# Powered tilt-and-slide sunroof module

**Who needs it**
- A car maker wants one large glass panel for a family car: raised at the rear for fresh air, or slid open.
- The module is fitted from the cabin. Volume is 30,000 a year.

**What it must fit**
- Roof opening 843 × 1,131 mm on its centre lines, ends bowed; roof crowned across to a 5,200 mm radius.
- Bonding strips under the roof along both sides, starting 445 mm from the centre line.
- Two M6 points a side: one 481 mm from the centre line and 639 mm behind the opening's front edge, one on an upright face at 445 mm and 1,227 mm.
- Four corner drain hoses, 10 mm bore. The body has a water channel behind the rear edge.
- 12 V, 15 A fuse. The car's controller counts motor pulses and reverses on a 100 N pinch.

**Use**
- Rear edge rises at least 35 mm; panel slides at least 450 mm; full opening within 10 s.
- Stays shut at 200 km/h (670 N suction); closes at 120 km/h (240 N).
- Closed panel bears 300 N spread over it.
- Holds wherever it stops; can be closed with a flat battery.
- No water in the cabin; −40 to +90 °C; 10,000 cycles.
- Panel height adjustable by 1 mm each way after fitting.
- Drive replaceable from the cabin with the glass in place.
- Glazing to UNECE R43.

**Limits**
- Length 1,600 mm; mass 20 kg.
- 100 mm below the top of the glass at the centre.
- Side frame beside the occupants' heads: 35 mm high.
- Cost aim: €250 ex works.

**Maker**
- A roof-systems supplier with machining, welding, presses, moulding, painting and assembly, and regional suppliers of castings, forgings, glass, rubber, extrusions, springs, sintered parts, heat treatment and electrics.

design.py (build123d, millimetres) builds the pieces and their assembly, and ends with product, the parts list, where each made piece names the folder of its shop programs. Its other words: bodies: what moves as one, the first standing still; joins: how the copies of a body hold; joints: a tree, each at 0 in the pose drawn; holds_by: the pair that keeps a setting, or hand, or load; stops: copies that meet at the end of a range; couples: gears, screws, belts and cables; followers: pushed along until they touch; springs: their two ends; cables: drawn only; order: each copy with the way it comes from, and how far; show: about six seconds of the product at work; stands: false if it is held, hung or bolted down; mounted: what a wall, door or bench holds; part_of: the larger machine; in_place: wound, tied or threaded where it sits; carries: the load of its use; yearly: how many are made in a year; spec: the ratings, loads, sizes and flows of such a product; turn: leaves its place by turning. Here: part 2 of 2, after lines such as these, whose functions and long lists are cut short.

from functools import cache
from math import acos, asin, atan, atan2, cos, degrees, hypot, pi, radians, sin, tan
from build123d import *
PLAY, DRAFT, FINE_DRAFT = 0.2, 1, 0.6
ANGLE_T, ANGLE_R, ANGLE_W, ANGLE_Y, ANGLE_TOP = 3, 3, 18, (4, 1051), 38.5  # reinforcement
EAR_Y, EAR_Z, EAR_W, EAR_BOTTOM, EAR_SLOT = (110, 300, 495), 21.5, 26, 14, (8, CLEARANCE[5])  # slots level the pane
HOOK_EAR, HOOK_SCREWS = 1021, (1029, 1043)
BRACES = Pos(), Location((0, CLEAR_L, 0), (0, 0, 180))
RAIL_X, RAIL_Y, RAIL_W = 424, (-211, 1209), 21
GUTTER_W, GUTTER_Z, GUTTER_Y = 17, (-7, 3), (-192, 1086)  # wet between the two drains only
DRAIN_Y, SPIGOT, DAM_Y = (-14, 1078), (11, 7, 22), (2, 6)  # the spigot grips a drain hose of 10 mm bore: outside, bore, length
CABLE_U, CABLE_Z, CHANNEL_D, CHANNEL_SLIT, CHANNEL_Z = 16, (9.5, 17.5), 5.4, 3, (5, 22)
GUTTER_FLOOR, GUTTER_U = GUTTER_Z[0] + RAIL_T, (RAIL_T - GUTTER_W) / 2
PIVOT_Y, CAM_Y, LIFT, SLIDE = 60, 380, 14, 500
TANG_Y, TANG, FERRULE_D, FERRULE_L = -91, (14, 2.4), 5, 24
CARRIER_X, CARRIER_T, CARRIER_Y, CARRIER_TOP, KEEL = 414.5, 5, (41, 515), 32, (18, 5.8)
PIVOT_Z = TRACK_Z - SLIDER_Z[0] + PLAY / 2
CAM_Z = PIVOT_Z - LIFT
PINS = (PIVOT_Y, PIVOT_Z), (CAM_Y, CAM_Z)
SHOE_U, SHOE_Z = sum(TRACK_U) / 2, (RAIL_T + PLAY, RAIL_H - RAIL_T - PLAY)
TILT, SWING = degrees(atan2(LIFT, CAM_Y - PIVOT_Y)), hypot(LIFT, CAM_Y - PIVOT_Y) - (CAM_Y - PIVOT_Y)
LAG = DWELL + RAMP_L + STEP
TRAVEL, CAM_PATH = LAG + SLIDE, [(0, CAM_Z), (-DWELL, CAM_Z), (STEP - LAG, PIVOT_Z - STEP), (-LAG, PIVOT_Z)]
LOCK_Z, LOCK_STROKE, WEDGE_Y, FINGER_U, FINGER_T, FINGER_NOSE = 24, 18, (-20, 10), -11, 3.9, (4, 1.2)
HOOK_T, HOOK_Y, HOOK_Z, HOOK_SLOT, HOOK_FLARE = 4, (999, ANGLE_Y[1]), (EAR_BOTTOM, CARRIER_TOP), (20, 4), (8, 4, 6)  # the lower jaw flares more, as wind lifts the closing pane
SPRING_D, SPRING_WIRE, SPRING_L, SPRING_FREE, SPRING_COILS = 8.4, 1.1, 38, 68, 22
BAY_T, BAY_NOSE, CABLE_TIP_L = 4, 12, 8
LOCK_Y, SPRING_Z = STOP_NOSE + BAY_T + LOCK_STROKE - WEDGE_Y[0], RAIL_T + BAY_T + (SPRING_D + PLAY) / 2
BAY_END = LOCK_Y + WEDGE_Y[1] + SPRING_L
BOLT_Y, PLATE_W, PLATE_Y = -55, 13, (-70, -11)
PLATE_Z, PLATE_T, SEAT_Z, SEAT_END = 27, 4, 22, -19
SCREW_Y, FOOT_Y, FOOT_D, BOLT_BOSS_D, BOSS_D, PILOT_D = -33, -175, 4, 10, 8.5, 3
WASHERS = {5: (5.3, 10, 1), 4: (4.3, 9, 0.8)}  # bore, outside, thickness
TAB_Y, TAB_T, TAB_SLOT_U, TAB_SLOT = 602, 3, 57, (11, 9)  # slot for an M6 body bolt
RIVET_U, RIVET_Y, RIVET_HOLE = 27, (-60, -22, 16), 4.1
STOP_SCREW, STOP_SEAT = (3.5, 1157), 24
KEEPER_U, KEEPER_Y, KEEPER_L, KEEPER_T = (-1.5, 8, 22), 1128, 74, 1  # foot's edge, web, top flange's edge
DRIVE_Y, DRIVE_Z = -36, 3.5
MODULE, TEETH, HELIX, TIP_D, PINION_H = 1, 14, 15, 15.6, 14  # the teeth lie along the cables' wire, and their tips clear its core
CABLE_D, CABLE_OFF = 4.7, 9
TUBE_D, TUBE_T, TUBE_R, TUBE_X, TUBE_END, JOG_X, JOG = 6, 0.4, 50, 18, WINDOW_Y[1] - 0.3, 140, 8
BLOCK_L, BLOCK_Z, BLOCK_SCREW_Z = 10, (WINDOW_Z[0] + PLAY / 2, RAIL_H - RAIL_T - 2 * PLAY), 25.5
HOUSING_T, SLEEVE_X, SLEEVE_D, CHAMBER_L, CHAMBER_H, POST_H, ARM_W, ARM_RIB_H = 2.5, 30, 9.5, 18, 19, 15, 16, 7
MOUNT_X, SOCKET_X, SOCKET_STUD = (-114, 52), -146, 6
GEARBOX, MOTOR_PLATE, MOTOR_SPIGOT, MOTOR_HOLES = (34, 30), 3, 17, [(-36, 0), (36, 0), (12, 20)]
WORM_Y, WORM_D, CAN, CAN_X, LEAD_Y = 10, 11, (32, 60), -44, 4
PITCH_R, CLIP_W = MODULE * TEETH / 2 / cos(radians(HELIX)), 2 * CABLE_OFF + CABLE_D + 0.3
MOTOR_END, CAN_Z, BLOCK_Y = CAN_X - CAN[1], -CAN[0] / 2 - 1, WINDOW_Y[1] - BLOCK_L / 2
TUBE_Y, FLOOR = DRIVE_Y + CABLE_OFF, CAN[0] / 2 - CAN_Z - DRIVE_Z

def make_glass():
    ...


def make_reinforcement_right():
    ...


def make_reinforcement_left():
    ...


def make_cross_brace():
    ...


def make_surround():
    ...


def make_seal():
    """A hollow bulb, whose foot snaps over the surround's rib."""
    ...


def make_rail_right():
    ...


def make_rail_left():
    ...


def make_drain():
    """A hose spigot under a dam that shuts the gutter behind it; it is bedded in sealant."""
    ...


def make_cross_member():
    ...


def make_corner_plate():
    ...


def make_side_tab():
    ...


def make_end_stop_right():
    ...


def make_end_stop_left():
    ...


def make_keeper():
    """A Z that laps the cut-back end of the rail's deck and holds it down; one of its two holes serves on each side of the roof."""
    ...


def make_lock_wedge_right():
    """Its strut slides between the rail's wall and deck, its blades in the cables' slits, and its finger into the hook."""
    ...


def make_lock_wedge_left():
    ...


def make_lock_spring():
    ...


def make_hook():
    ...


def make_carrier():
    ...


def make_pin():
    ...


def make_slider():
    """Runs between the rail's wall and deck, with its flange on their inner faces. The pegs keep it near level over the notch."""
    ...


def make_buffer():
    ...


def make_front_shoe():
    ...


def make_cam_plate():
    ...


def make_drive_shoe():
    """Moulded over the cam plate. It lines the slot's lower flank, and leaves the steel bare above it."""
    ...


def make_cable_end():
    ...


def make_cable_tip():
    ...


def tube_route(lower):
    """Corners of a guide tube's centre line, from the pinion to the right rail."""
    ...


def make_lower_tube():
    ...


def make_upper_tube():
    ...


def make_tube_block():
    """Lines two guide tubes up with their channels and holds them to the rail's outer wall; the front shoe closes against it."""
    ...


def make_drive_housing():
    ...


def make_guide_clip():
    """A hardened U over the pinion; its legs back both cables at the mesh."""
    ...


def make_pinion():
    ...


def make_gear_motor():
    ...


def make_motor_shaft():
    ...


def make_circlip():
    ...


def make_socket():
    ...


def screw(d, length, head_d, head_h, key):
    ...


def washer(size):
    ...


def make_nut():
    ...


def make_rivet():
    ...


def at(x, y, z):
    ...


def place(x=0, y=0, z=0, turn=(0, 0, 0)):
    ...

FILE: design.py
def pair(u, y, z, turn=(0, 0, 0), left=None):
    """The places on the right and on the left rail."""
    return place(RAIL_X + u, y, z, turn), place(-RAIL_X - u, y, z, left or turn)


if __name__ == "__main__":
    drive, up, rightward, leftward, backward = place(0, DRIVE_Y, DRIVE_Z), (180, 0, 0), (0, 90, 0), (0, -90, 0), (-90, 0, 0)
    carrier_u, about_z = CARRIER_X - RAIL_X, (0, 0, 180)
    tapping = screw(4.2, 16, 8, 3.4, 3)
    assembly = Compound(children=[
        place(RAIL_X) * make_rail_right(),  # Rail right-1

        place(-RAIL_X) * make_rail_left(),  # Rail left-1
        *[p * make_drain() for y, turn in zip(DRAIN_Y, (about_z, (0, 0, 0))) for p in pair(GUTTER_U, y, GUTTER_FLOOR, turn)],  # Drain
        place() * make_cross_member(),  # Cross member-1
        *[p * make_corner_plate() for p in pair(GUTTER_U, BOLT_Y, PLATE_Z)],  # Corner plate
        *[p * screw(5, 40, 9.5, 2.75, 3) for p in pair(GUTTER_U, BOLT_Y, GUTTER_Z[0] - WASHERS[5][2], up)],  # Corner screw
        *[p * washer(5) for p in pair(GUTTER_U, BOLT_Y, GUTTER_Z[0], up)],  # Corner washer
        *[p * washer(4) for p in pair(GUTTER_U, SCREW_Y, GUTTER_Z[0], up)],  # Frame washer
        *[p * tapping for p in (*pair(GUTTER_U, SCREW_Y, GUTTER_Z[0] - WASHERS[4][2], up), *[drive * Location((x, 0, 0), up) for x in MOUNT_X])],  # Frame screw
        *[p * make_side_tab() for p in pair(0, TAB_Y, -TAB_T / 2, left=(0, 180, 0))],  # Side tab
        *[p * make_rivet() for y in RIVET_Y for p in pair(RIVET_U, TAB_Y + y, -TAB_T, up)],  # Rivet
        place(RAIL_X) * make_end_stop_right(),  # End stop right-1
        place(-RAIL_X) * make_end_stop_left(),  # End stop left-1
        *[p * make_keeper() for p in pair(0, KEEPER_Y, 0, left=about_z)],  # Keeper
        *[p * screw(3, 30, 5.7, 1.65, 2) for p in pair(*STOP_SCREW, STOP_SEAT)],  # Stop screw
        *[p * make_nut() for p in pair(*STOP_SCREW, 0, up)],  # Nut
        place(RAIL_X, LOCK_Y) * make_lock_wedge_right(),  # Lock wedge right-1
        place(-RAIL_X, LOCK_Y) * make_lock_wedge_left(),  # Lock wedge left-1
        *[p * make_lock_spring() for p in pair(SHOE_U, BAY_END - SPRING_L, SPRING_Z, backward)],  # Lock spring
        place() * make_glass(),  # Glass-1
        place() * make_surround(),  # Surround-1
        place() * make_seal(),  # Seal-1
        place(CARRIER_X) * make_reinforcement_right(),  # Reinforcement right-1
        place(-CARRIER_X) * make_reinforcement_left(),  # Reinforcement left-1
        *[place() * p * make_cross_brace() for p in BRACES],  # Cross brace
        *[p * make_carrier() for p in pair(carrier_u + CARRIER_T / 2, 0, 0)],  # Carrier
        *[p * make_hook() for p in pair(carrier_u + HOOK_T / 2, 0, 0)],  # Hook
        *[p * screw(5, 8, 9.5, 2.75, 3) for y in EAR_Y + HOOK_SCREWS for p in pair(carrier_u - ANGLE_T, y, EAR_Z, leftward, rightward)],  # Glass screw
        *[p * make_pin() for y, z in PINS for p in pair(carrier_u, y, z, rightward, leftward)],  # Pin
        *[p * make_buffer() for y, z in PINS for p in pair(carrier_u + CARRIER_T, y, z, rightward, leftward)],  # Buffer
        *[p * make_slider() for y, z in PINS for p in pair(-PLAY / 2, y, z, left=about_z)],  # Slider
        *[p * make_front_shoe() for p in pair(SHOE_U, PIVOT_Y, 0)],  # Front shoe
        *[p * make_drive_shoe() for p in pair(SHOE_U, CAM_Y, 0)],  # Drive shoe
        *[p * make_cam_plate() for p in pair(SHOE_U, CAM_Y, 0)],  # Cam plate
        place(RAIL_X + CABLE_U, CAM_Y + TANG_Y, CABLE_Z[0]) * make_cable_end(),  # Cable end-1
        place(-RAIL_X - CABLE_U, CAM_Y + TANG_Y, CABLE_Z[1], about_z) * make_cable_end(),  # Cable end-2
        *[place(s * (RAIL_X + CABLE_U), LOCK_Y + WEDGE_Y[0], z) * make_cable_tip() for s, z in zip((1, -1), CABLE_Z[::-1])],  # Cable tip
        *[place(z=CABLE_Z[0], turn=(0, a, 0)) * make_lower_tube() for a in (0, 180)],  # Lower tube
        *[place(z=CABLE_Z[1], turn=(0, a, 0)) * make_upper_tube() for a in (0, 180)],  # Upper tube
        *[p * make_tube_block() for p in pair(0, BLOCK_Y, 0, left=about_z)],  # Tube block
        *[p * tapping for p in pair(RAIL_W, BLOCK_Y, BLOCK_SCREW_Z, rightward, leftward)],  # Block screw
        drive * make_drive_housing(),  # Drive housing-1
        drive * make_guide_clip(),  # Guide clip-1
        drive * make_gear_motor(),  # Gear motor-1
        drive * make_motor_shaft(),  # Motor shaft-1
        drive * Pos(Z=HOUSING_T) * make_pinion(),  # Pinion-1
        drive * Pos(Z=HOUSING_T + PINION_H) * make_circlip(),  # Circlip-1
        *[drive * Location((x, y, -MOTOR_PLATE), up) * tapping for x, y in MOTOR_HOLES],  # Motor screw
        drive * Pos(SOCKET_X) * make_socket(),  # Socket-1
    ])


def made(name, material, finish, **more):
    return {name: {"folder": name.lower().replace(" ", "_"), "material": material, "finish": finish, **more}}


def copies(name, *numbers):
    return [f"{name}-{n}" for n in numbers]


def put(names, way, travel):
    return {"put": names, "from": way, "travel": travel}


def helical_cable(side, s, z):
    """From its end in the rail on side s, through the guide tubes at height z and past the pinion, to its tip in the other rail."""
    x, route = RAIL_X + CABLE_U, tube_route(lower=z == CABLE_Z[0])
    tube = [(x, TUBE_Y + TUBE_R, 0, 1), *[(px, py, 1, 0) for px, py in [(x - TUBE_R, TUBE_Y), *route[-3::-1]]]]
    inward = [["frame", at(s * px, py, z), [-s * across, -along, 0]] for px, py, across, along in tube]
    outward = [["frame", at(-s * px, py, z), [-s * across, along, 0]] for px, py, across, along in tube[::-1]]
    return {"d": CABLE_D, "finish": "dark grey steel", "through": [[f"{side} drive", at(s * x, CAM_Y + TANG_Y - FERRULE_L / 2, z), [0, -1, 0]], *inward, ["pinion", at(0, route[0][1], z), [-s, 0, 0]],
                                                                   *outward, [f"{OTHER[side]} tail", at(-s * x, LOCK_Y + WEDGE_Y[0] - CABLE_TIP_L, z), BACK]]}


def motor_lead(k, d, colour):
    return {"d": d, "finish": f"{colour} plastic", "through": [["frame", at(MOTOR_END, DRIVE_Y + WORM_Y + k * LEAD_Y, DRIVE_Z + CAN_Z), [-1, 0, 0]],
                                                               ["frame", at(SOCKET_X + 12, DRIVE_Y + k * LEAD_Y, DRIVE_Z - 5), [-1, 0, 0]]]}


MOTOR = "sunroof worm gear motor, self-locking, splash-proof, 12 V 70 W, 90 rpm, 3.5 N m, two Hall sensors, hand release, 8 mm D shaft"
FEED = radians(PITCH_R)  # mm of cable for each degree of the pinion
SIDES = ("right", 1, 1), ("left", -1, 2)  # name, sign of x, number of the copies
SHOE_X, OTHER = RAIL_X + SHOE_U, {"right": "left", "left": "right"}
UP, DOWN, BACK = [0, 0, 1], [0, 0, -1], [0, 1, 0]

# What stays level in the rails while the pane tilts on its pin: body, copy, what guides it all the way, sign of x, y and z of the pin
LEVEL = [entry for side, s, n in SIDES for entry in ((f"{side} shoe", f"Front shoe-{n}", f"Rail {side}-1", s, PINS[0]), (f"{side} pivot slider", f"Slider-{n}", f"Rail {side}-1", s, PINS[0]),
                                                     (f"{side} cam slider", f"Slider-{n + 2}", f"Carrier-{n}", s, PINS[1]))]

product = {
    "name": "Tilt-and-slide sunroof module", "yearly": 30000,
    "part_of": "car roof, with its drain hoses, rear water channel, rocker switch, 15 A fuse, and a controller that counts the motor's Hall pulses for the tilt and end positions and reverses on a 100 N pinch",
    "stands": False, "mounted": ["Rail right-1", "Rail left-1"],  # their flanges are bonded to the roof and their rear ends bolted; so are the side tabs
    "pieces": {
        **made("Rail right", "aluminium 6063-T6", "aluminium"),
        **made("Rail left", "aluminium 6063-T6", "aluminium"),
        **made("Drain", "PA6-GF30", "#222222 plastic"),
        **made("Cross member", "PBT-GF30", "#222222 plastic"),
        **made("Corner plate", "mild steel S235", "#707070 paint", threads=[{"male": False, "d": 5, "pitch": 0.8, "from": [0, 0, 0], "to": [0, 0, PLATE_T]}]),
        **made("Side tab", "mild steel S235", "#333333 paint"),
        **made("End stop right", "PA6-GF30", "#222222 plastic"),
        **made("End stop left", "PA6-GF30", "#222222 plastic"),
        **made("Keeper", "steel DC01", "#8c8c8c paint"),
        **made("Lock wedge right", "PA6-GF30", "#222222 plastic"),
        **made("Lock wedge left", "PA6-GF30", "#222222 plastic"),
        **made("Lock spring", "spring steel", "zinc steel"),
        **made("Surround", "TPU", "#383838 plastic"),
        **made("Reinforcement right", "structural steel S355", "black paint"),
        **made("Reinforcement left", "structural steel S355", "black paint"),
        **made("Cross brace", "mild steel S235", "black paint"),
        **made("Carrier", "structural steel S355", "zinc steel"),
        **made("Hook", "structural steel S355", "zinc steel"),
        **made("Pin", "stainless steel 420", "stainless steel"),
        **made("Buffer", "foam", "black rubber"),
        **made("Slider", "acetal (POM)", "black plastic"),
        **made("Front shoe", "acetal (POM)", "black plastic"),
        **made("Drive shoe", "acetal (POM)", "black plastic"),
        **made("Cam plate", "steel C45", "blackened steel"),
        **made("Lower tube", "stainless steel 304", "stainless steel"),
        **made("Upper tube", "stainless steel 304", "stainless steel"),
        **made("Tube block", "PA6-GF30", "#222222 plastic"),
        **made("Drive housing", "PA6-GF30", "#222222 plastic"),
        **made("Guide clip", "steel C45", "blackened steel"),
        **made("Pinion", "sintered steel", "steel"),
        "Glass": {"bought": "toughened tinted roof glass 820 x 1115 x 4, bent", "material": "glass", "finish": "#6fb0dc glass", "grams": 9050},
        "Seal": {"bought": "EPDM hollow bulb seal 8 x 8 with T-slot foot, slip-coated, 0.05 N/mm at 2 mm, joined to a ring of 3800", "material": "rubber EPDM", "finish": "#303030 rubber", "grams": 150},
        # Cable, end and tip are bought as one; the pieces and their grams are the end and the tip alone, and the cable is drawn under cables
        "Cable end": {"bought": "helical drive cable, 4.7 across, pitch 3.25, 2180 long, with a crimped end", "material": "steel", "finish": "steel", "grams": 6},
        "Cable tip": {"bought": "welded tip of a helical drive cable, 4.7 across", "material": "steel", "finish": "steel", "grams": 1},
        "Gear motor": {"bought": MOTOR, "material": "zinc alloy", "finish": "#303030 paint", "grams": 450},
        "Motor shaft": {"bought": MOTOR, "material": "steel", "finish": "steel", "grams": 18},
        "Socket": {"bought": "sealed automotive connector, 6 poles, 12 V 20 A, with push-in stud", "material": "PA6", "finish": "black plastic", "grams": 5},
        # Corner and glass screws are bought with a thread-locking patch, which their names leave out
        "Corner screw": {"bought": "ISO7380 M5x40", "finish": "blackened steel"},
        "Glass screw": {"bought": "ISO7380 M5x8", "finish": "zinc steel"},
        **{name: {"bought": "TAPPING 4.2x16"} for name in ("Frame screw", "Block screw", "Motor screw")},
        "Corner washer": {"bought": "ISO7089 M5"},
        "Frame washer": {"bought": "ISO7089 M4"},
        "Stop screw": {"bought": "ISO7380 M3x30", "finish": "zinc steel"},
        "Nut": {"bought": "ISO10511 M3"},
        "Circlip": {"bought": "DIN6799 6"},
        "Rivet": {"bought": "RIVET 4x5"},
    },
    "bodies": {
        "frame": ["Rail right-1", "Rail left-1", "Cross member-1"],
        "pinion": ["Motor shaft-1", "Pinion-1", "Circlip-1"],
        **{f"{side} drive": [f"Drive shoe-{n}", f"Cam plate-{n}", f"Cable end-{n}"] for side, s, n in SIDES},
        **{f"{side} tail": [f"Cable tip-{n}"] for side, s, n in SIDES},
        **{f"{side} lock": [f"Lock wedge {side}-1"] for side, s, n in SIDES},
        "pane": ["Glass-1", "Surround-1", "Seal-1", "Reinforcement right-1", "Reinforcement left-1", *copies("Cross brace", 1, 2), *copies("Carrier", 1, 2), *copies("Hook", 1, 2),
                 *copies("Glass screw", *range(1, 11)), *copies("Pin", 1, 2, 3, 4), *copies("Buffer", 1, 2, 3, 4)],
        **{body: [copy] for body, copy, *_ in LEVEL},
    },
    "joins": [  # the guide tubes have none: they are socketed in the housing and in the tube blocks
        *[["Surround-1", insert, "overmould"] for insert in ("Glass-1", "Reinforcement right-1", "Reinforcement left-1", *copies("Cross brace", 1, 2))],
        *[[f"Drive shoe-{n}", f"Cam plate-{n}", "overmould"] for side, s, n in SIDES],
        *[[pin, f"Carrier-{n}", "press"] for side, s, n in SIDES for pin in copies("Pin", n, n + 2)],  # knurled, in reamed holes
        *[[drain, f"Rail {side}-1", "glue"] for side, s, n in SIDES for drain in copies("Drain", n, n + 2)],
        ["Seal-1", "Surround-1", "snap"],
        ["Socket-1", "Drive housing-1", "snap"],
    ],
    "joints": [
        {"name": "motor", "type": "hinge", "on": "frame", "moves": "pinion", "at": at(0, DRIVE_Y, DRIVE_Z), "axis": UP, "range": [0, TRAVEL / FEED], "holds_by": ["Motor shaft-1", "Gear motor-1"]},
        *[{"name": f"{side} {body}", "type": "slide", "on": "frame", "moves": f"{side} {body}", "at": at(s * x, y, z), "axis": BACK, "range": ends} for side, s, n in SIDES
          for body, x, y, z, ends in (("drive", SHOE_X, CAM_Y, CAM_Z, [0, TRAVEL]), ("tail", RAIL_X + CABLE_U, LOCK_Y + WEDGE_Y[0], CABLE_Z[-n], [-TRAVEL, 0]), ("lock", SHOE_X, LOCK_Y, LOCK_Z, [-LOCK_STROKE, 0]))],
        {"name": "lift", "type": "turn-slide", "on": "right drive", "moves": "pane", "at": at(SHOE_X, PIVOT_Y, PIVOT_Z), "axis": BACK, "about": [1, 0, 0],
         "range": {"slide": [-LAG - SWING, 0], "turn": [0, TILT]}},
        *[{"name": body, "type": "hinge", "on": "pane", "moves": body, "at": at(s * RAIL_X, *pin), "axis": [-1, 0, 0], "range": [0, TILT]} for body, copy, guide, s, pin in LEVEL],
    ],
    "stops": [
        *[{"joint": f"{side} drive", "at": 0, "between": [f"Front shoe-{n}", f"Tube block-{n}"]} for side, s, n in SIDES],
        *[{"joint": f"{side} drive", "at": TRAVEL, "between": [f"Drive shoe-{n}", f"End stop {side}-1"]} for side, s, n in SIDES],
        *[{"joint": f"{side} lock", "at": -LOCK_STROKE, "between": [f"Lock wedge {side}-1", f"End stop {side}-1"]} for side, s, n in SIDES],
    ],
    "followers": [
        {"joint": "lift.slide", "between": ["Front shoe-1", "Tube block-1"], "toward": -1},
        {"joint": "lift.turn", "between": ["Pin-3", "Drive shoe-1"], "toward": -1},
        *[{"joint": f"{side} lock", "between": [f"Lock wedge {side}-1", f"Cable tip-{n}"], "toward": -1} for side, s, n in SIDES],
    ],
    "springs": [{"copy": f"Lock spring-{n}", "from": [f"{side} lock", at(s * SHOE_X, BAY_END - SPRING_L, SPRING_Z)], "to": ["frame", at(s * SHOE_X, BAY_END, SPRING_Z)]} for side, s, n in SIDES],
    "couples": [
        *[{"follows": f"{side} drive", "drive": "motor", "ratio": FEED, "cable": True} for side, s, n in SIDES],
        *[{"follows": f"{OTHER[side]} tail", "drive": f"{side} drive", "ratio": -1, "cable": True} for side, s, n in SIDES],
        *[{"follows": body, "drive": "lift.turn", "ratio": 1, "between": [copy, guide]} for body, copy, guide, s, pin in LEVEL],
    ],
    "cables": [
        *[helical_cable(side, s, z) for (side, s, n), z in zip(SIDES, CABLE_Z)],
        motor_lead(-1, 2.4, "red"), motor_lead(1, 2.4, "black"), motor_lead(0, 3, "grey"),  # the grey one has the four cores of the Hall sensors
    ],
    "order": [
        {"group": "pane", "steps": [{"put": ["Glass-1", "Reinforcement right-1", "Reinforcement left-1", *copies("Cross brace", 1, 2)]}, {"put": ["Surround-1"], "in_place": "poured"},
                                    put(["Seal-1"], DOWN, 50)]},
        *[{"group": f"{side} drive", "steps": [{"put": [f"Cam plate-{n}"]}, put([f"Drive shoe-{n}"], [s, 0, 0], 15), put([f"Cable end-{n}"], [s, 0, 0], 15)]} for side, s, n in SIDES],
        *[{"group": f"{side} carrier", "steps": [{"put": [f"Carrier-{n}"]}, put(copies("Pin", n, n + 2), [-s, 0, 0], 25), put(copies("Buffer", n, n + 2), [s, 0, 0], 20),
                                                 put(copies("Slider", n, n + 2), [s, 0, 0], 25)]} for side, s, n in SIDES],
        {"group": "guides", "steps": [{"put": ["Drive housing-1"]}, put(["Guide clip-1"], UP, 25), *[put([f"Lower tube-{n}", f"Upper tube-{n}"], [s, 0, 0], 20) for side, s, n in SIDES]]},
        {"group": "motor", "steps": [{"put": ["Gear motor-1", "Motor shaft-1"]}, put(["Pinion-1"], UP, 25), put(["Circlip-1"], [-1, 0, 0], 15)]},
        *[{"group": f"{side} rail", "steps": [{"put": [f"Rail {side}-1"]}, put([f"Side tab-{n}"], DOWN, 15), put(copies("Rivet", n, n + 2, n + 4), DOWN, 15),
                                              put(copies("Drain", n, n + 2), UP, 65)]} for side, s, n in SIDES],
        *[{"group": f"{side} stop", "steps": [{"put": [f"Lock wedge {side}-1"]}, put([f"Lock spring-{n}"], BACK, 40), put([f"End stop {side}-1"], DOWN, 40)]} for side, s, n in SIDES],
        {"put": ["@guides"]},
        *[put([f"@{side} rail"], [s, 0, 0], 60) for side, s, n in SIDES],
        *[step for side, s, n in SIDES for step in (put([f"Tube block-{n}"], [-s, 0, 0], 45), put([f"Block screw-{n}"], [s, 0, 0], 35))],
        put(["Cross member-1"], UP, 50),
        put(copies("Corner plate", 1, 2), UP, 15),
        put([*copies("Corner washer", 1, 2), *copies("Frame washer", 1, 2)], DOWN, 10),
        put([*copies("Corner screw", 1, 2), *copies("Frame screw", 1, 2, 3, 4)], DOWN, 50),
        put(copies("Front shoe", 1, 2), BACK, 1200),
        # Each cable goes in ahead of its drive shoe, tip first, through the tubes into the other rail; the tips are put in from there
        *[put([f"@{side} drive"], BACK, 950) for side, s, n in SIDES],
        put(copies("Cable tip", 1, 2), BACK, 250),
        *[put([f"@{side} stop"], BACK, 260) for side, s, n in SIDES],
        put(copies("Keeper", 1, 2), BACK, 130),
        put(copies("Stop screw", 1, 2), UP, 40),
        put(copies("Nut", 1, 2), DOWN, 15),
        *[{"put": [f"@{side} carrier"], "path": [[-7.5 * s, 0, 0], [0, 0, 2], [-30 * s, 0, 0]]} for side, s, n in SIDES],
        put(["@motor"], DOWN, 30),  # with both drive shoes held at the closed ends of their slots, which times them
        put([*copies("Motor screw", 1, 2, 3), "Socket-1"], DOWN, 50),
        put(["@pane"], UP, 60),
        put(copies("Hook", 1, 2), BACK, 25),
        *[put(copies("Glass screw", *range(n, 11, 2)), [-s, 0, 0], 15) for side, s, n in SIDES],
    ],
    "show": [{"move": {"motor": mm / FEED}, "seconds": seconds} for mm, seconds in ((LAG + 2, 1.2), (TRAVEL, 2.2), (LAG + 2, 1.8), (0, 1))],
    "carries": [{"on": ["Glass-1"], "newtons": 300}],
    "spec": {"volts": 12, "watts": 70, "size": [993, 1420, None], "grams": 17000,
             "loads": [{"on": "Glass-1", "newtons": 670, "way": UP}],  # suction at 200 km/h
             "work": [{"drive": "motor", "by": "motor", "out": "right drive", "travel": TRAVEL, "newtons": 230, "rated": 3500}]},
}
